Mechanics, plumbers and welders often need a third hand: something that clamps a nut, a length of pipe or two sheets of metal and stays on after they let go. We want locking pliers for them. One hand sets the tool on the work, squeezes until it locks, and later frees it. The user matches the tool to the work once, and it must keep that setting for the next identical part. It should also snip soft wire.

The tool lives in damp vans and oily toolboxes and gets an occasional drop of oil. It must hold worn nuts and bolts up to class 10.9, so the gripping faces have to bite steel of 39 HRC. A knock must not spring it open.

It sells against many similar tools, so factory cost matters as much as grip.

| Target or limit | Value |
|---|---|
| Volume | 200,000 a year |
| Factory cost | at most €6 |
| Length, set fully shut | at most 240 mm |
| Span across both handles in the hand, locked, any setting | at most 60 mm |
| Thickness | at most 20 mm |
| Mass | aim 450 g, limit 550 g |
| Work taken at the jaw tips | 0.5 mm sheet to at least 45 mm |
| Full hand squeeze | 350 N |
| Grip at full squeeze | at least 6 kN |
| Force to free any grip | at most 80 N |
| Soft steel wire to cut | 2 mm |

# The design

## Six kilonewtons from one hand

The grip sets the layout. I place the work about 39 mm ahead of the jaw pivot and the hand about 110 mm behind it. A plain lever then gives 350 × 110 / 39 = 1.0 kN. Reaching 6 kN that way needs a handle of about 670 mm, against 240 mm for the whole tool. The force gain must therefore rise as the jaws close, which is what a toggle does.

I size the parts for a 7 kN grip, to leave a margin over the target.

| Choice | Taken | Rejected, and why |
|---|---|---|
| Force and lock | Toggle that passes centre | Plain lever with a ratchet: about 1 kN |
| Setting | Screw behind the toggle | Notches: a 3 mm step moves the tips about 5 mm, but the tool flexes only about 0.6 mm at full grip (estimate) |
| Freeing | Finger lever | Spreading the handles: at least 130 N outward, which one hand can hardly give |
| Handles | Folded 2 mm sheet | Forgings: the fixed handle must be hollow, so each would need a milled channel, against the cost and mass aims |

The 130 N is (9.2 kN × 0.80 mm of offset + two pins × 0.12 × 3.25 mm × 9.2 kN) / 112 mm, leaving out friction at the link's tail.

## Three pivots and a sliding end

The moving jaw turns in the fixed handle at A. The moving handle hangs on the jaw at B, 32.9 mm from A. A link runs from the moving handle at C to its tail at P, inside the fixed handle. B to C is 28.7 mm and C to P is 69.9 mm.

The link's line of force passes 29.5 mm from A, so a 7 kN grip puts 7 × 38.8 / 29.5 = 9.2 kN in the link. Adding the two forces as vectors gives 13.5 kN on pivot A. At P the link pushes 8.5 kN back on the screw and 3.5 kN up on the spine.

Locked, C stands 0.57 mm past the line from B to P, or 1.6° past straight. The work's reaction then holds the linkage on its stop. More overtravel would hold better against knocks, but the release force would rise with it.

## One screw for every size of work

An M10 x 1.5 screw moves P. Nineteen turns carry it 28.5 mm and open the locked tips to 50 mm, about 2.6 mm a turn. One further turn inward takes up play and flex on thin sheet. The thread's lead angle is 3°, well below its friction angle, so the setting stays put. All 10 mm of the barrel's thread is engaged throughout.

The link's tail only abuts the screw's flat tip. An extension spring from the moving jaw to a tab in the spine opens the jaws and keeps the tail against the screw. It pulls 20 N with the jaws shut (24.4 mm × 0.82 N/mm) and a little under 4 N fully open.

## Letting go

The release lever turns at R in the moving handle, and its nose lies under a lug on the link. Contact starts 13 mm ahead of R and rolls to 32 mm, with the finger about 44 mm behind. The gain falls from 3.4 to 1.4: force first, lift afterwards. The nose is also the toggle's stop, which saves a part. The lever lies between the handles, where it adds nothing to the span in the hand.

## Jaws for nuts, sheet and wire

Short, straight tips with 1.4 mm teeth hold sheet. Behind them is a toothed oval, 23 mm long with 2.6 mm teeth, for nuts and pipe. A 10 mm cutter sits 14 to 24 mm ahead of A, where leverage is best. It meets its anvil with the tips still 0.3 mm apart.

The jaws are about 7 mm plates that fit between the handle's cheeks. Pads widen the bite to 13.5 mm, inside the thickness limit.

## Made by the hundred thousand

| Piece (count) | Material | Process | What it asks of the shape |
|---|---|---|---|
| Fixed handle (1) | 16MnCr5 | Press, close in a second die, weld, tap, case-harden | One thickness, gentle neck |
| Fixed and moving jaw (1 each) | 42CrMo4 | Forge, drill, broach, harden, grind | Flat parting, 5° draft |
| Moving handle (1) | C45 | Press, pierce, harden | Open channel |
| Toggle link (1) | 16MnCr5 | Stamp, half-shear, case-harden | Hole wider than the 4 mm sheet |
| Release lever (1) | C45, 1.8 mm | Press, pierce, harden | Open channel |
| Lever sleeve (1) | Soft PVC | Mould over the lever | Wall of about 1 to 2 mm over the steel's edges |
| Adjusting screw (1) | 16MnCr5 | Cold head, roll thread and knurl, case-harden tip | Thread stops short of head |
| Spring (1) | Spring steel | Coil, zinc plate, draw out front leg | Easy bends at the hooks |
| Pivot rivet (3) | 23MnB4 | Cold head, induction harden | Soft end for setting |
| Tang rivet (2), lever rivet (1) | 23MnB4 | Cold head | Stay soft |

The cost aim decides several of these. The handles are pressings, the screw and rivets are headed instead of turned, and only the lever gets a plastic grip. Against damp the steel parts are nickel plated, and the spring zinc plated; whether that is enough for a damp van isn't shown, and needs a corrosion test. The spring and rivets can be bought to drawing.

The pivot rivets have a 6.5 mm journal in 6.7 mm holes and a 5.5 mm tenon. Each is set against the journal's shoulder, so setting it can't pinch the joint. At A the tenon sees 13,500 / (2 × 23.8 mm²) = 284 MPa in shear. Soft 23MnB4, at about 500 MPa in tension, shears at about 0.6 × 500 = 300 MPa, which is too close: the hardening must run past the shoulder and leave only the outer end soft.

## Putting it together

1. Rivet the fixed jaw into the fixed handle.
2. Run in the screw and hook the spring on its tab.
3. Hook the moving jaw on the spring, draw it into place and rivet A.
4. Feed the link's tail in ahead of the handle's lips, then slide it back to the screw.
5. Rivet the sleeved lever into the moving handle.
6. Fit that handle over jaw and link, and set B and C.
7. Oil the joints, then lock and release on a test bar.

## Against the brief

| Target | Verdict |
|---|---|
| Volume | Not shown: every process is a volume process, but the output of each, and of assembly, has to be worked out for 200,000 a year |
| Cost €6 | Not costed, so not shown; pressed handles, headed parts and a single plastic grip serve it, but the sum has to be done before release |
| Length 240 mm | Met: 217 mm set shut (about 246 mm with the screw out for the widest work) |
| Handle span 60 mm | Met: 50 to 51 mm straight across; 55 mm over the splayed tail at the widest setting |
| Thickness 20 mm | Met: 17 mm, at the sleeve and the handle's tail |
| Mass | Estimate about 495 g, to be weighed: inside the limit, but the 450 g aim is missed; lightening means thinner parts, where strength is already short, so the buyer must be asked to waive the aim, and 550 − 495 = 55 g is left for the steel still to be added |
| 0.5 mm sheet to 45 mm | Met: 0.3 mm gap to 50 mm |
| Grip 6 kN at 350 N | To be tested; estimate 7 kN |
| Release 80 N | Missed at full grip: about 118 N estimated. Within the limit up to roughly 4.7 kN, with oiled pivots |
| Bite 39 HRC | Teeth hardened to 50 HRC; to be tested |
| 2 mm wire | To be tested |
| Stays locked when knocked | To be tested |

These are the weak spots, with what must change:

- **Release.** Dry pivots raise the force well beyond the limit, and oil comes only now and then, so the lever's new gain must be worked out for pivots between drops too. The lever must gain at least half as much again until the linkage springs open by itself, which friction delays until some way after C has recrossed the line from B to P: 118 / 1.5 = 79 N at full grip. R must move forward and the lug be reshaped; the lift left to the nose has to be worked out, and the force measured, as 1 N is no margin on an estimate.
- **Overtravel.** 0.57 mm is small. I chose it for a lighter release, at some cost in security against knocks. If the tool springs open, the work drops: a knock test at full grip, and at a light one, where the work pushes back least, must set the overtravel, and the link's lug be cut to suit, though more of it makes the release heavier and asks still more gain of the lever.
- **Strength.** The fixed handle's lower edge at the widest setting and the spring's hooks have thin margins, by estimate under a tenth below their limits. So would the moving jaw's eye with 2.9 mm of steel round its hole. It has 3.7 mm, which brings the mean stress there down to 2.9 / 3.7 = 0.78 of that; at a 400 N squeeze, 400 / 350 × 0.78 = 0.89 still leaves it a tenth. The fixed jaw is hollowed to clear the eye, and its tang, 11 mm deep there, sees about 670 MPa in bending by estimate, against a yield point of at least 900 MPa for quenched and tempered 42CrMo4. The front tang rivet is soft and sees about 210 MPa in shear. All of these, and the tenon at A, need a load test. If the eye or that edge breaks, the work drops too, so the edge needs more steel as well, kept clear of the moving handle; how much has to be worked out for a squeeze above 350 N, and it adds mass.
- **Screw.** It has no outward stop and comes out 11 turns past the widest setting, so it could be loaded on its last few threads: it must get a stop that keeps all 10 mm engaged. The barrel's wall beside the thread is only 1.25 mm. It carries 8,500 / 44.2 mm² = 192 MPa on average, and the load test must cover it and its welded seam.

The model below still has R, the lug and the edge as they were, and no stop for the screw. Production can't start until all four are settled, cost and output are worked out and the tests above are passed; the missed aim for mass stays open until the buyer answers.

design.py (build123d, millimetres) builds the pieces and their assembly, and ends with product, the parts list, where each made piece names the folder of its shop programs. Its other words: bodies: what moves as one, the first standing still; joins: how the copies of a body hold; joints: a tree, each at 0 in the pose drawn; after: joints that move first; holds_by: the pair that keeps a setting, or hand, or load; stops: copies that meet at the end of a range; loops: pins that close a linkage; couples: gears, screws, belts and cables; springs: their two ends; order: each copy with the way it comes from, and how far; show: about six seconds of the product at work; stands: false if it is held, hung or bolted down; yearly: how many are made in a year; spec: the ratings, loads, sizes and flows of such a product; turn: leaves its place by turning.

FILE: design.py
import math

from build123d import *


# The linkage is drawn in place: the origin is on the jaw's pivot, and z = 0 is the middle of the thickness.
# An outline is a list of corners (x, y, radius); a plan is one half of an outline in x and z.
# A form is a list of rounded sections (x, lower y, upper y, half width, corner radius).

# Pivots. Locked, C stands 0.6 past the line from B to P.
A = (0, 0)  # moving jaw in the fixed handle
B = (-2, -32.8)  # moving handle on the moving jaw
C = (24.3, -21.2)  # toggle link in the moving handle
P = (89, 5.2)  # middle of the link's tail
R = (83.5, -21)  # release lever in the moving handle
TANG_RIVETS = [(-14.5, 12.5), (15.5, 8)]
OPEN, AJAR = 58, 30  # swing of the moving handle on the link: all of it, and enough to free the screw
JAW_SHUT, JAW_OPEN = -0.05, 59  # swing of the moving jaw, from the cutter's anvil to the tang
PRESS, TRIP = 13.8, 10.9  # swing of the release lever, and the swing that this gives the toggle

# Rivets as set: shank, head, height of the head
TANG_RIVET = (6.2, 9, 2.2)  # soft, and swelled until it fills the holes of tang and cheeks
RIVET, JOURNAL_D = (5.5, 9, 2.2), 6.5  # a pivot is set against its journal's shoulder, so it can't pinch what turns on it
LEVER_RIVET = (3, 4.8, 1)
TANG_HOLE, TENON_HOLE, HOLE, LEVER_HOLE = TANG_RIVET[0], RIVET[0], 6.7, 3.2

# Adjusting screw, ISO metric M10 x 1.5
THREAD, PITCH, AXIS_Y = 10, 1.5, 3.5
TURNS_IN, TURNS_OUT = 1, 19  # from where the tips meet; the turn inward takes up play and flex, to clamp thin sheet
SHANK_L, HEAD_D, HEAD_L, HEAD_R = 54, 16, 7.5, 0.8
NECK_D, NECK_R = 8.9, 0.5  # the shank before its thread is rolled: class 6g once it is plated
TIP_D, TIP_L, TIP_R, THREAD_FROM = 8, 3, 0.5, 6

# Both handles
SHEET, FRONT_W = 2, 11
TRIM = 0.1  # the sleeve's pocket clears the lever's trimmed edges by this much

# Fixed handle. Its sections also give the y of the knee, below which the walls lean in, and the radius at their foot.
TUBE_W, BARREL_D, BARREL_FROM, BARREL_TO = 15, 12.5, 135.5, 145.5
LEAN, LIPS_FROM, LIPS_TO = 30, 88, 125  # the walls lean in as the channel widens, so that their loaded edges run into the lips without a kink
SLOT_W, SLOT_END_R = 4.6, 0.4
BEAD_W, BEAD_H, BEAD_Y = 5, 1.4, -2.4  # the weld that shuts the barrel's seam
FIXED_FORM = [
    *[(x, -26, y, FRONT_W / 2, 5, -21, 3) for x, y in [(-30, 24.6), (-18, 24.1), (-3, 22.5), (12, 20.2), (27, 17.8)]],
    (42, -14, 15.9, 5.7, 5.2, -9, 3), (57, -11, 14.4, 6.1, 5.6, -5.1, 3), (66, -9, 13.6, 6.5, 6, -3.4, 3),
    *[(x, -7.2, 13, TUBE_W / 2, 7.2, 1, 3) for x in (LIPS_FROM, LIPS_TO)],
    *[(x, AXIS_Y - BARREL_D / 2, AXIS_Y + BARREL_D / 2, BARREL_D / 2, 6.1, 1.8, 6.1) for x in (BARREL_FROM, 149)]]
FIXED_SIDE = [(-27.2, 28, 0), (-25, 8.5, 50), (-13.5, -16, 14), (58, -4.5, 250), (BARREL_TO, -4.5, 0), (BARREL_TO, 28, 0)]
SLOT_PLAN = [(70, SLOT_W / 2, 0), (127, SLOT_W / 2, 8), (BARREL_FROM, SLOT_END_R, SLOT_END_R)]
TAB_AT, TAB_W, TAB_L, TAB_ANGLE = (64, 13.8), 3, 9, 50  # lanced from the spine for the spring

# Moving handle
WIDE_W = 14
MOVING_FORM = [
    *[(x, y, 0, FRONT_W / 2, 5) for x, y in [(-12, -50), (0, -45.5), (9, -39.3), (22, -34.4), (32, -31.2)]],
    (44, -29.1, 0, 6.2, 5.5),
    *[(x, y, 0, WIDE_W / 2, 6) for x, y in [(54, -29), (66, -30.5), (78, -33.2), (90, -35.5)]],
    (104, -37, 0, 7.5, 6.8), (120, -36.7, 0, 8.6, 7.5), (134, -36.7, 0, 11.5, 9), (150, -37.2, 0, 13, 10)]
MOVING_SIDE = [(-9, -29, 7), (26, -13.2, 45), (52, -13, 150), (84, -17.2, 45), (107, -29.8, 50), (150, -35, 0), (150, -44, 0),
               (11, -44, 0), (7.5, -36.2, 2), (1, -40.2, 6), (-9, -40, 6.2)]
MOVING_PLAN = [(-14, 8.5, 0), (120, 8.5, 60), (144.5, 7, 7)]

# Jaws
JAW_T, PAD_T, NOSE_T, NOSE_SLOPE = 6.8, 13.5, 12, 7
TANG_T = FRONT_W - 2 * SHEET  # the tang fills the channel, and its back is bevelled to reach into the spine
BACK, BACK_Z, BACK_DRAFT = [(-24, 21.7, 0), (-8, 20.7, 100), (24, 15.6, 0), (24, 30, 0), (-24, 30, 0)], 1.5, 54
DRAFT, PAD_DRAFT, PAD_ROOT_R = 5, 10, 1
FIXED_JAW = [(-27.5, -2.6, 3), (-40.5, 2.8, 20), (-51.5, -4.1, 3), (-61.3, -4.8, 1.5), (-60.6, 2.2, 14), (-52.5, 14.5, 28), (-39, 22.8, 26), (-28.6, 22.8, 3),
             (-26, 19.6, 1.5), (-8, 20.7, 50), (22, 15.9, 5.5), (22, 2, 5), (9.8, 2, 2), (4.8, 8.1, 8), (-5, 8.1, 8), (-10, -1.8, 1.5)]  # tang
MOVING_JAW = [(-27.5, -0.8, 3), (-40, -7, 20), (-51.5, -1.8, 3), (-61.5, -2.4, 1.5), (-59.6, -8.4, 8), (-45.5, -21.7, 30), (-20.5, -28.3, 35), (-3.6, -41.6, 7),
              (5.2, -37.7, 7), (7.5, 7.3, 6.8), (-6.3, 7.3, 6.8), (-7.5, -2.5, 2), (-12, -2.5, 2), (-15, 0.2, 2)]  # eye
SPRING_HOLE, SPRING_HOLE_D = (1.2, -20.4), 3.2
FAN = [(-3.5, 0, 2), (10, -10, 0), (10, 10, 0)]  # a recess on each side, in which the spring's hook swings clear of the cheeks
FAN_ANGLE, FAN_WEB, FAN_DRAFT = -7, 3.6, 25

# Pads, teeth and wire cutter, drawn from the tips along the line on which the jaws meet
BITE = Location((-61, -3.6), 4)
PAD = [(-2, -3, 0), (-2, 3, 0), (7, 8, 28), (21, 11.2, 38), (34, 8.4, 7), (35.8, 1, 6), (35.8, -3, 0)]
TIP_TEETH, TIP_PITCH, TIP_DEPTH, TIP_GAP = 6, 1.4, 0.6, 0.3  # the cutter shuts first; the tips follow as the pivot's play is taken up
TEETH, TOOTH_PITCH, TOOTH_DEPTH, ROOT_R = 9, 2.6, 1.4, 0.6
OVAL_FROM, OVAL_AT, OVAL_R, OVAL_H = 9.5, 22.5, 25, 3.9  # arc of the crests: start, middle, radius and rise
CUTTER_FROM, CUTTER_TO, CUTTER_Y, CUTTER_RAMP = 37, 47, -0.7, 0.7
CUTTER_LAND, CUTTER_ANGLE = 0.2, 28
BROACH_L, BROACH_BACK = 53, 8

# Toggle link: a heel that ends the opening, a round tail, and a lug that stops it past centre
LINK_T, TAIL_R, TAIL_ANGLE = 4, 5.5, 29
LUG_Y, LUG_R = -24.4, 65  # the lever's nose rolls forward along this arc: much force at first, much lift at the end
PEG_D, PEG_H = 5.2, 2.4  # keeps the tail above the lips and on the screw's tip
PIP_D, PIP_H = 4, 1.4  # one on each face, to centre the link between the cheeks at C
HALF_SHEARS = [(P, PEG_D, PEG_H), ((16.15, -20.4), PIP_D, -PIP_H), ((32.5, -21.5), PIP_D, PIP_H)]
TAIL = [(*tuple((Location(P, TAIL_ANGLE) * Pos(x, y)).position)[:2], r)
        for x, y, r in [(-26, TAIL_R, 40), (TAIL_R, TAIL_R, TAIL_R - 0.02), (TAIL_R, -TAIL_R, TAIL_R - 0.02), (-24.5, -TAIL_R, 3)]]
LINK = [(11.3, -24.3, 4.8), (11.3, -15.9, 4.8), (23, -15.1, 20), (44, -8.3, 60), *TAIL,
        (73.3, LUG_Y, 2.5), (60.5, LUG_Y, LUG_R), (47, -20.4, 6), (35.5, -26.6, 6), (24, -27.6, 20)]

# Release lever
LEVER_T, LEVER_W, LEVER_R = 1.8, 9.2, 4.5
PADDLE_AT, PADDLE_ANGLE, PADDLE_L, PADDLE_W, PADDLE_R = (108, -21.3), 9, 36, 12.4, 6
PADDLE_H, TROUGH_W = 3.2, 14  # the paddle is a shallow trough, stiff enough to free the full grip
PADDLE = Location(PADDLE_AT, PADDLE_ANGLE)
LEVER_FORM = [
    *[(x, y, -5, LEVER_W / 2, LEVER_R) for x, y in [(47, -27), (72, -27), (82, -27.3), (90, -25.9), (99, -24.3)]],  # nose
    *[(*tuple((PADDLE * Pos(x, -PADDLE_H / 2)).position)[:2], 0, TROUGH_W / 2, LEVER_R) for x in (-2, 0, 42)]]
LEVER_SIDE = [(51, -32, 0), (51, -24, 1), (69, -21.5, 20), (82, -15.6, 6), (93, -20.4, 8),
              *[(*tuple((PADDLE * Pos(x, PADDLE_H / 2)).position)[:2], r) for x, r in [(-4, 10), (42, 0)]], (150, -32, 0)]
LEVER_PLAN = [(45, PADDLE_W / 2, 0), (PADDLE_AT[0] + PADDLE_L, PADDLE_W / 2, PADDLE_R)]

# Sleeve: place along the paddle, thickness, width, and the radius of its belly, which sinks into the moving handle
SLEEVE = [(1, 5.4, 14.8, 4), (12, 5.6, 15.4, 4.1), (25, 7.2, 17, 4.2), (31, 7.2, 17, 3.8), (35, 6.6, 15.4, 3.4), (38.3, 4.8, 10, 2.4), (39.7, 2.4, 4, 1.2)]

# Extension spring: wound close, and drawn stretched as it is fitted
WIRE, SPRING_D, COILS, COIL_PITCH = 0.8, 6.4, 29, 1.64
COIL_R = (SPRING_D - WIRE) / 2
LEG_L, HOOK_L, HOOK_END, LEG_BEND = 15.3, 0.6, 1, 2.2  # wire from the coils to the front hook, to the rear one, past each, and in each bend
SPRING_L = SPRING_D + HOOK_L + 2 * LEG_BEND + COILS * COIL_PITCH + LEG_L
SPRING_ANGLE, HOOK_AT = 24.3, -0.05
SPRING = Location(SPRING_HOLE, SPRING_ANGLE) * Pos(HOOK_AT, 0)

THROUGH = 60


def outline(corners):
    with BuildSketch() as sketch:
        with BuildLine():
            FilletPolyline([c[:2] for c in corners], radius=[c[2] for c in corners], close=True)
        make_face()
    face = sketch.face()
    return face if face.normal_at().Z > 0 else -face


def whole(half):
    return [*half, *[(x, -y, r) for x, y, r in reversed(half)]]


def prism(corners, plane=Plane.XY):
    """An outline drawn right through the piece."""
    return Solid.extrude(plane.offset(-THROUGH) * outline(corners), plane.z_dir * 2 * THROUGH)


def drafted(face, height, angle):
    with BuildPart() as body:
        extrude(face, height)
        draft(body.faces().filter_by(Plane.XY, reverse=True), Plane.XY, angle)
    return body.part


def holes(places, d=HOLE):
    with Locations(*places):
        Cylinder(d / 2, THROUGH, mode=Mode.SUBTRACT)


def pivot_holes(places):
    """The journal passes the upper cheek, and its shoulder seats on the lower one."""
    holes(places, TENON_HOLE)
    with Locations(*places):
        Cylinder(HOLE / 2, FRONT_W, align=(Align.CENTER, Align.CENTER, Align.MIN), mode=Mode.SUBTRACT)


def spans(rows):
    """Six sections from each given one to the next, on curves that run on smoothly and never overshoot."""
    rates = [[(v - u) / (b[0] - a[0]) for u, v in zip(a, b)] for a, b in zip(rows, rows[1:])]
    slopes = [rates[0], *([2 * p * q / (p + q) if p * q > 0 else 0 for p, q in zip(a, b)] for a, b in zip(rates, rates[1:])), rates[-1]]
    for a, b, p, q in zip(rows, rows[1:], slopes, slopes[1:]):
        yield [[u + (v - u) * t * t * (3 - 2 * t) + (b[0] - a[0]) * t * (1 - t) * (m * (1 - t) - n * t) for u, v, m, n in zip(a, b, p, q)]
               for t in (k / 5 for k in range(6))]


def section(x, low, high, half, radius, wall):
    with BuildSketch(Plane.YZ.offset(x)) as sketch, Locations(((low + high) / 2, 0)):
        RectangleRounded(high - low - 2 * wall, 2 * (half - wall), radius - wall)
    return sketch.sketch.wire()


def leaning_section(x, low, high, half, radius, knee, foot_radius, wall):
    lean = math.radians(LEAN)
    low, high, half, knee = low + wall, high - wall, half - wall, knee + wall * math.tan(lean / 2)
    foot = half - (knee - low) * math.tan(lean)
    corners = [(high, half, radius - wall), (knee, half, radius - wall), (low, foot, foot_radius - wall)]
    return (Plane.YZ.offset(x) * outline(whole(corners))).outer_wire()


def sleeve_section(x, thick, wide, belly, _):
    corners = [(thick / 2, wide / 2, 0.95 * thick - belly), (-thick / 2, wide / 2, belly)]
    return (Plane.YZ.offset(x) * outline(whole(corners))).outer_wire()


def form(rows, wall=0, shape=section):
    """The solid inside a form's outer face or, with a wall, inside its inner face."""
    with BuildPart() as body:
        add([Solid.make_loft([shape(*row, wall) for row in span]) for span in spans(rows)])
    return body.part


def channel(rows, wall, side, plan=None, shape=section):
    """Sheet pressed to a form, and trimmed to its side outline and its plan."""
    with BuildPart() as piece:
        add(form(rows, 0, shape))
        add(form(rows, wall, shape), mode=Mode.SUBTRACT)
        add(prism(side), mode=Mode.INTERSECT)
        if plan:
            add(prism(whole(plan), Plane.XZ), mode=Mode.INTERSECT)
    return piece.part


def make_fixed_handle():
    with BuildPart() as handle:
        add(channel(FIXED_FORM, SHEET, FIXED_SIDE, shape=leaning_section))
        with BuildSketch(Plane.YZ.offset(BARREL_TO)), Locations((BEAD_Y, 0)):
            RectangleRounded(BEAD_H, BEAD_W, BEAD_H / 3)
        extrude(amount=BARREL_FROM - BARREL_TO)
        extrude(Plane.XZ.offset(-AXIS_Y) * outline(whole(SLOT_PLAN)), THROUGH, mode=Mode.SUBTRACT)
        with BuildSketch(Plane.YZ.offset(BARREL_TO)), Locations((AXIS_Y, 0)):
            Circle(THREAD / 2)
        extrude(amount=2 * (BARREL_FROM - BARREL_TO), mode=Mode.SUBTRACT)
        with Locations(TAB_AT):
            Box(TAB_L, 4 * SHEET, TAB_W, align=(Align.MIN, Align.CENTER, Align.CENTER), mode=Mode.SUBTRACT)
        with Locations(Location(TAB_AT, -TAB_ANGLE)):
            Box(TAB_L, SHEET, TAB_W, align=(Align.MIN, Align.MAX, Align.CENTER))
        holes(TANG_RIVETS, TANG_HOLE)
        pivot_holes([A])
    return handle.part


def make_moving_handle():
    with BuildPart() as handle:
        add(channel(MOVING_FORM, SHEET, MOVING_SIDE, MOVING_PLAN))
        pivot_holes([B, C])
        holes([R], LEVER_HOLE)
    return handle.part


def make_release_lever():
    with BuildPart() as lever:
        add(channel(LEVER_FORM, LEVER_T, LEVER_SIDE, LEVER_PLAN))
        holes([R], LEVER_HOLE)
    return lever.part


def paddle():
    """The lever's end as trimmed, in the sleeve's frame."""
    half, top, length = PADDLE_W / 2 + TRIM, PADDLE_H / 2 + TRIM, (PADDLE_L + 2 * TRIM) / math.cos(math.radians(PADDLE_ANGLE))
    trough = [(x, -PADDLE_H / 2, TROUGH_W, TROUGH_W / 2, LEVER_R) for x in (-5, 42)]
    return channel(trough, LEVER_T, whole([(-6, top, 0), (43, top, 0)]), [(-6, half, 0), (length, half, PADDLE_R)])


def make_lever_sleeve():
    with BuildPart() as sleeve:
        add(form(SLEEVE, shape=sleeve_section))
        add(paddle(), mode=Mode.SUBTRACT)
    return sleeve.part


def bite(side):
    """What the broach takes from the fixed jaw (side 1) or the moving jaw (side -1)."""
    tips = [(k * TIP_PITCH / 2, (side * TIP_GAP + (-1) ** k * TIP_DEPTH) / 2, 0) for k in range(-2, 2 * TIP_TEETH)]
    oval = []
    for k in range(2 * TEETH + 1):
        x, root = OVAL_FROM + k * TOOTH_PITCH / 2, k % 2
        crest = OVAL_H - OVAL_R + math.sqrt(OVAL_R**2 - (x - OVAL_AT) ** 2)
        oval.append((x, side * (crest + root * TOOTH_DEPTH), root * ROOT_R))
    cutter = [(CUTTER_FROM - CUTTER_RAMP, oval[-1][1], 0), (CUTTER_FROM, CUTTER_Y, 0), (BROACH_L, CUTTER_Y, 0)]
    return BITE * outline([*tips, *oval, *cutter, (BROACH_L, -side * BROACH_BACK, 0), (-TIP_PITCH, -side * BROACH_BACK, 0)])


def jaw_forging(side, stock=0, lands=()):
    """The fixed jaw (side 1) or the moving jaw (side -1) as forged, with stock on its pads and on the lands of its flats."""
    top, thick = PAD_T / 2 + stock, TANG_T if side > 0 else JAW_T
    with BuildPart() as relief:
        add(drafted(BITE * outline([(x, side * y, r) for x, y, r in PAD]), top, PAD_DRAFT))
        Box(3 * THROUGH, 2 * THROUGH, thick)
        fillet(relief.edges(Select.NEW).group_by(Axis.Z)[-1], PAD_ROOT_R)
        for land in lands:
            add(drafted(land, thick / 2 + stock, PAD_DRAFT))
    with BuildPart() as jaw:
        add(drafted(outline(FIXED_JAW if side > 0 else MOVING_JAW), top, DRAFT))
        add(relief.part, mode=Mode.INTERSECT)
        split(bisect_by=BITE * Pos(0, 0, NOSE_T / 2) * Rot(0, -NOSE_SLOPE, 0) * Plane.XY, keep=Keep.BOTTOM)
        if side > 0:
            add(Pos(0, 0, BACK_Z) * drafted(outline(BACK), TANG_T / 2, -BACK_DRAFT), mode=Mode.SUBTRACT)
        else:
            add(Location((*SPRING_HOLE, FAN_WEB / 2), FAN_ANGLE) * drafted(outline(FAN), JAW_T / 2, -FAN_DRAFT), mode=Mode.SUBTRACT)
        mirror(about=Plane.XY)
    return jaw.part


def make_fixed_jaw():
    with BuildPart() as jaw:
        add(jaw_forging(1))
        extrude(bite(1), PAD_T, both=True, mode=Mode.SUBTRACT)
        holes(TANG_RIVETS, TANG_HOLE)
    return jaw.part


def make_moving_jaw():
    rise = CUTTER_LAND / 2 + JAW_T * math.tan(math.radians(CUTTER_ANGLE))
    with BuildPart() as jaw:
        add(jaw_forging(-1))
        extrude(bite(-1), PAD_T, both=True, mode=Mode.SUBTRACT)
        for way in (1, -1):
            bevel = outline([(CUTTER_Y, way * CUTTER_LAND / 2, 0), (CUTTER_Y, way * rise, 0), (CUTTER_Y - JAW_T, way * rise, 0)])
            extrude(BITE * (Plane.YZ.offset(CUTTER_FROM) * bevel), CUTTER_TO - CUTTER_FROM, mode=Mode.SUBTRACT)
        holes([A, B])
        holes([SPRING_HOLE], SPRING_HOLE_D)
    return jaw.part


def make_toggle_link():
    with BuildPart() as link:
        extrude(outline(LINK), LINK_T / 2, both=True)
        holes([C])
        for place, d, high in HALF_SHEARS:
            with Locations((*place, high)):
                Cylinder(d / 2, LINK_T)
            with Locations((*place, high - math.copysign(LINK_T, high))):
                Cylinder(d / 2, LINK_T, mode=Mode.SUBTRACT)
    return link.part


def make_adjusting_screw():
    """The head's rim has a rolled diamond knurl."""
    top = SHANK_L + HEAD_L
    with BuildPart() as screw:
        with BuildSketch(Plane.XZ):
            add(outline([(0, 0, 0), (TIP_D / 2, 0, TIP_R), (TIP_D / 2, TIP_L, 0), (THREAD / 2, THREAD_FROM, 0),
                         (THREAD / 2, SHANK_L - PITCH, 0), (NECK_D / 2, SHANK_L - PITCH, 0), (NECK_D / 2, SHANK_L, NECK_R),
                         (HEAD_D / 2, SHANK_L, HEAD_R), (HEAD_D / 2, top, HEAD_R), (0, top, 0)]))
        revolve(axis=Axis.Z)
    return screw.part


def rivet(shank, head, high, grip):
    with BuildPart() as piece:
        with BuildSketch(Plane.XZ):
            with BuildLine():
                Polyline((0, grip / 2 + high), (0, 0), (shank / 2, 0), (shank / 2, grip / 2), (head / 2, grip / 2))
                TangentArc((0, grip / 2 + high), (head / 2, grip / 2), tangent=(1, 0))
            make_face()
        revolve(axis=Axis.Z)
        mirror(about=Plane.XY)
    return piece.part


def make_rivet():
    with BuildPart() as pivot:
        add(rivet(*RIVET, FRONT_W))
        with Locations((0, 0, SHEET / 2)):
            Cylinder(JOURNAL_D / 2, FRONT_W - SHEET)
    return pivot.part


def make_tang_rivet():
    return rivet(*TANG_RIVET, FRONT_W)


def make_lever_rivet():
    return rivet(*LEVER_RIVET, WIDE_W)


def make_spring(coils=COILS, leg=LEG_L):
    """Rear hook first. Both legs leave the rim of the coils in an easy bend."""
    rear, high = SPRING_D / 2, coils * COIL_PITCH
    front, run_in = rear + HOOK_L + 2 * LEG_BEND + high + leg, LEG_BEND / (2 * math.pi * COIL_R * coils)
    coil = Helix(COIL_PITCH, high, COIL_R, center=(0, 0, rear + HOOK_L + LEG_BEND)).edge().trim(run_in, 1 - run_in)
    with BuildPart() as spring:
        with BuildLine() as hooks:
            for end, way, bow, root in ((0, -1, rear, (COIL_R, 0, rear + HOOK_L)), (1, 1, front, (COIL_R, 0, front - leg))):
                Spline(coil @ end, root, tangents=(way * (coil % end), (0, 0, way)))
                Line(root, (COIL_R, 0, bow))
                ThreePointArc((COIL_R, 0, bow), (0, 0, bow + way * COIL_R), (-COIL_R, 0, bow))
                Line((-COIL_R, 0, bow), (-COIL_R, 0, bow - way * HOOK_END))
        with BuildSketch(Plane.XY.offset(rear + HOOK_END)), Locations((-COIL_R, 0)):
            Circle(WIRE / 2)
        sweep(path=[*hooks.edges(), *(coil.trim(k / coils, (k + 1) / coils) for k in range(coils))], clean=False)
    return spring.part


MID = max(wide for _, _, wide, _ in SLEEVE) / 2

LYING, ALONG_X = Pos(0, 0, MID), Rot(0, 90, 0)
X, Y, Z = (1, 0, 0), (0, 1, 0), (0, 0, 1)


def at(point):
    return [*tuple(point)[:2], MID]


def piece(folder, material, finish="nickel", **more):
    return {"folder": folder, "material": material, "finish": finish, **more}


if __name__ == "__main__":
    assembly = Compound(children=[
        LYING * make_fixed_handle(),  # Fixed handle-1
        LYING * make_fixed_jaw(),  # Fixed jaw-1
        LYING * make_moving_jaw(),  # Moving jaw-1
        LYING * make_moving_handle(),  # Moving handle-1
        LYING * make_toggle_link(),  # Toggle link-1
        LYING * make_release_lever(),  # Release lever-1
        LYING * PADDLE * make_lever_sleeve(),  # Lever sleeve-1
        LYING * Pos(P[0] + TAIL_R, AXIS_Y) * ALONG_X * make_adjusting_screw(),  # Adjusting screw-1
        LYING * SPRING * Pos(SPRING_L, 0) * Rot(0, -90, 0) * make_spring(),  # Spring-1
        *[LYING * Pos(*place) * make_tang_rivet() for place in TANG_RIVETS],  # Tang rivet
        *[LYING * Pos(*place) * make_rivet() for place in (A, B, C)],  # Rivet
        LYING * Pos(*R) * make_lever_rivet(),  # Lever rivet-1
    ])

product = {
    "name": "Curved-jaw locking pliers",
    "yearly": 200000,
    "pieces": {
        "Fixed handle": piece("fixed_handle", "case-hardening steel 16MnCr5", threads=[
            {"male": False, "d": THREAD, "pitch": PITCH, "from": [BARREL_TO, AXIS_Y, 0], "to": [BARREL_FROM, AXIS_Y, 0]}]),
        "Fixed jaw": piece("fixed_jaw", "alloy steel 42CrMo4"),
        "Moving jaw": piece("moving_jaw", "alloy steel 42CrMo4"),
        "Moving handle": piece("moving_handle", "steel C45"),
        "Toggle link": piece("toggle_link", "case-hardening steel 16MnCr5"),
        "Release lever": piece("release_lever", "steel C45"),
        "Lever sleeve": piece("lever_sleeve", "PVC", "#e04a24 plastic"),  # a soft, plasticised grade
        "Adjusting screw": piece("adjusting_screw", "case-hardening steel 16MnCr5", threads=[
            {"male": True, "d": THREAD, "pitch": PITCH, "from": [0, 0, THREAD_FROM], "to": [0, 0, SHANK_L - PITCH]}]),
        "Spring": piece("spring", "spring steel", "zinc steel"),
        "Tang rivet": piece("tang_rivet", "bolt steel 23MnB4", set=True),
        "Rivet": piece("rivet", "bolt steel 23MnB4", set=True),
        "Lever rivet": piece("lever_rivet", "bolt steel 23MnB4", set=True),
    },
    "bodies": {
        "frame": ["Fixed handle-1", "Fixed jaw-1", "Tang rivet-1", "Tang rivet-2", "Rivet-1", "Spring-1"],
        "screw": ["Adjusting screw-1"],
        "jaw": ["Moving jaw-1"],
        "link": ["Toggle link-1"],
        "handle": ["Moving handle-1", "Rivet-2", "Rivet-3", "Lever rivet-1"],
        "lever": ["Release lever-1", "Lever sleeve-1"],
    },
    "joins": [
        *[[copy, "Fixed handle-1", "stake"] for copy in ("Tang rivet-1", "Tang rivet-2", "Rivet-1")],
        *[[copy, "Fixed jaw-1", "stake"] for copy in ("Tang rivet-1", "Tang rivet-2")],
        *[[copy, "Moving handle-1", "stake"] for copy in ("Rivet-2", "Rivet-3", "Lever rivet-1")],
        ["Lever sleeve-1", "Release lever-1", "overmould"],
    ],
    "joints": [
        # Only the turn inward needs the toggle ajar. There is no outward stop: 11 turns past this range the screw comes out
        {"name": "adjust", "type": "screw", "on": "frame", "moves": "screw", "at": at((BARREL_TO, AXIS_Y)), "axis": X, "pitch": PITCH,
         "range": [-360 * TURNS_IN, 360 * TURNS_OUT], "after": {"toggle": -AJAR}},
        # The tail has no close guide: spring and grip press it on the spine, and its peg rides above the lips, which keep it in
        {"name": "tail", "type": "turn-slide", "on": "frame", "moves": "link", "at": at(P), "axis": X, "about": Z,
         "range": [-TURNS_IN * PITCH, TURNS_OUT * PITCH]},
        # The grip holds the toggle on its stop past centre. With the screw far out, the jaw meets the tang at 43 degrees of this range
        {"name": "toggle", "type": "hinge", "on": "link", "moves": "handle", "at": at(C), "axis": Z, "range": [-OPEN, 0]},
        {"name": "jaw", "type": "hinge", "on": "frame", "moves": "jaw", "at": at(A), "axis": Z, "range": [JAW_SHUT, JAW_OPEN]},
        # The lever doesn't wait for the toggle but drives it: its nose lifts the link's lug, back over centre
        {"name": "release", "type": "hinge", "on": "handle", "moves": "lever", "at": at(R), "axis": Z,
         "range": [-PRESS, 0], "after": {"toggle": -TRIP}, "holds_by": "hand"},
    ],
    "loops": [{"between": ["handle", "jaw"], "at": at(B), "axis": Z}],
    # Nothing meshes here: the screw's tip pushes the link's tail, and the spring makes the tail follow it back
    "couples": [{"follows": "tail.slide", "drive": "adjust", "ratio": PITCH / 360, "between": ["Toggle link-1", "Adjusting screw-1"]}],
    "stops": [
        {"joint": "toggle", "at": 0, "between": ["Toggle link-1", "Release lever-1"]},
        {"joint": "toggle", "at": -OPEN, "between": ["Toggle link-1", "Moving handle-1"]},
        {"joint": "release", "at": 0, "between": ["Release lever-1", "Moving handle-1"]},
        {"joint": "release", "at": -PRESS, "between": ["Lever sleeve-1", "Moving handle-1"]},
    ],
    "springs": [{"copy": "Spring-1", "from": ["frame", at((SPRING * Pos(SPRING_L, 0)).position)], "to": ["jaw", at(SPRING.position)]}],
    "order": [
        {"put": ["Fixed handle-1"]},
        {"put": ["Fixed jaw-1"], "from": [-1, 0, 0], "travel": 60},
        {"put": ["Tang rivet-1", "Tang rivet-2"], "from": Z, "travel": 25},
        {"put": ["Adjusting screw-1"], "from": X, "travel": 55},
        # The spring is hooked on the tab while slack, and stretched as the moving jaw is drawn into place
        {"put": ["Spring-1"], "path": [[3, -3.5, 0], [-25, -35, 0]]},
        {"put": ["Moving jaw-1"], "from": [0, -1, 0], "travel": 40},
        {"put": ["Rivet-1"], "from": Z, "travel": 25},
        # The link's tail goes in ahead of the lips, further forward than the riveted linkage can pull it
        {"put": ["Toggle link-1"], "turn": {"at": at(P), "axis": Z, "angle": 25}, "path": [[-12, -2.5, 0], [-16, -5.7, -1.2], [0, -35, 0]]},
        {"group": "lever", "steps": [{"put": ["Release lever-1"]}, {"put": ["Lever sleeve-1"], "from": X, "travel": 45}]},
        {"group": "handle", "steps": [
            {"put": ["Moving handle-1"]},
            {"put": ["@lever"], "from": Y, "travel": 25},
            {"put": ["Lever rivet-1"], "from": Z, "travel": 25}]},
        {"put": ["@handle"], "from": [0, -1, 0], "travel": 35},
        {"put": ["Rivet-2", "Rivet-3"], "from": Z, "travel": 25},
    ],
    "show": [
        {"move": {"release": -PRESS, "toggle": -TRIP}, "seconds": 0.7},
        {"move": {"release": 0, "toggle": -OPEN}, "seconds": 0.8},
        {"move": {"adjust": 360 * 10}, "seconds": 2},
        {"move": {"toggle": 0}, "seconds": 1},
        {"move": {"release": -PRESS, "toggle": -TRIP}, "seconds": 0.7},
        {"move": {"release": 0, "toggle": -OPEN}, "seconds": 0.8},
    ],
    "stands": False,
    "spec": {
        "size": [217, 65, None], "grams": 450,
        "work": [{"drive": "adjust", "by": "finger", "out": "jaw", "travel": 50}, {"drive": "toggle", "by": "hand", "out": "jaw", "travel": 17}],
        "loads": [{"joint": "toggle", "newtons": 350}, {"joint": "release", "newtons": 150},
                  {"on": "Fixed jaw-1", "newtons": 7000, "way": Y, "at": at((BITE * Pos(OVAL_AT, OVAL_H)).position)}],
    },
}
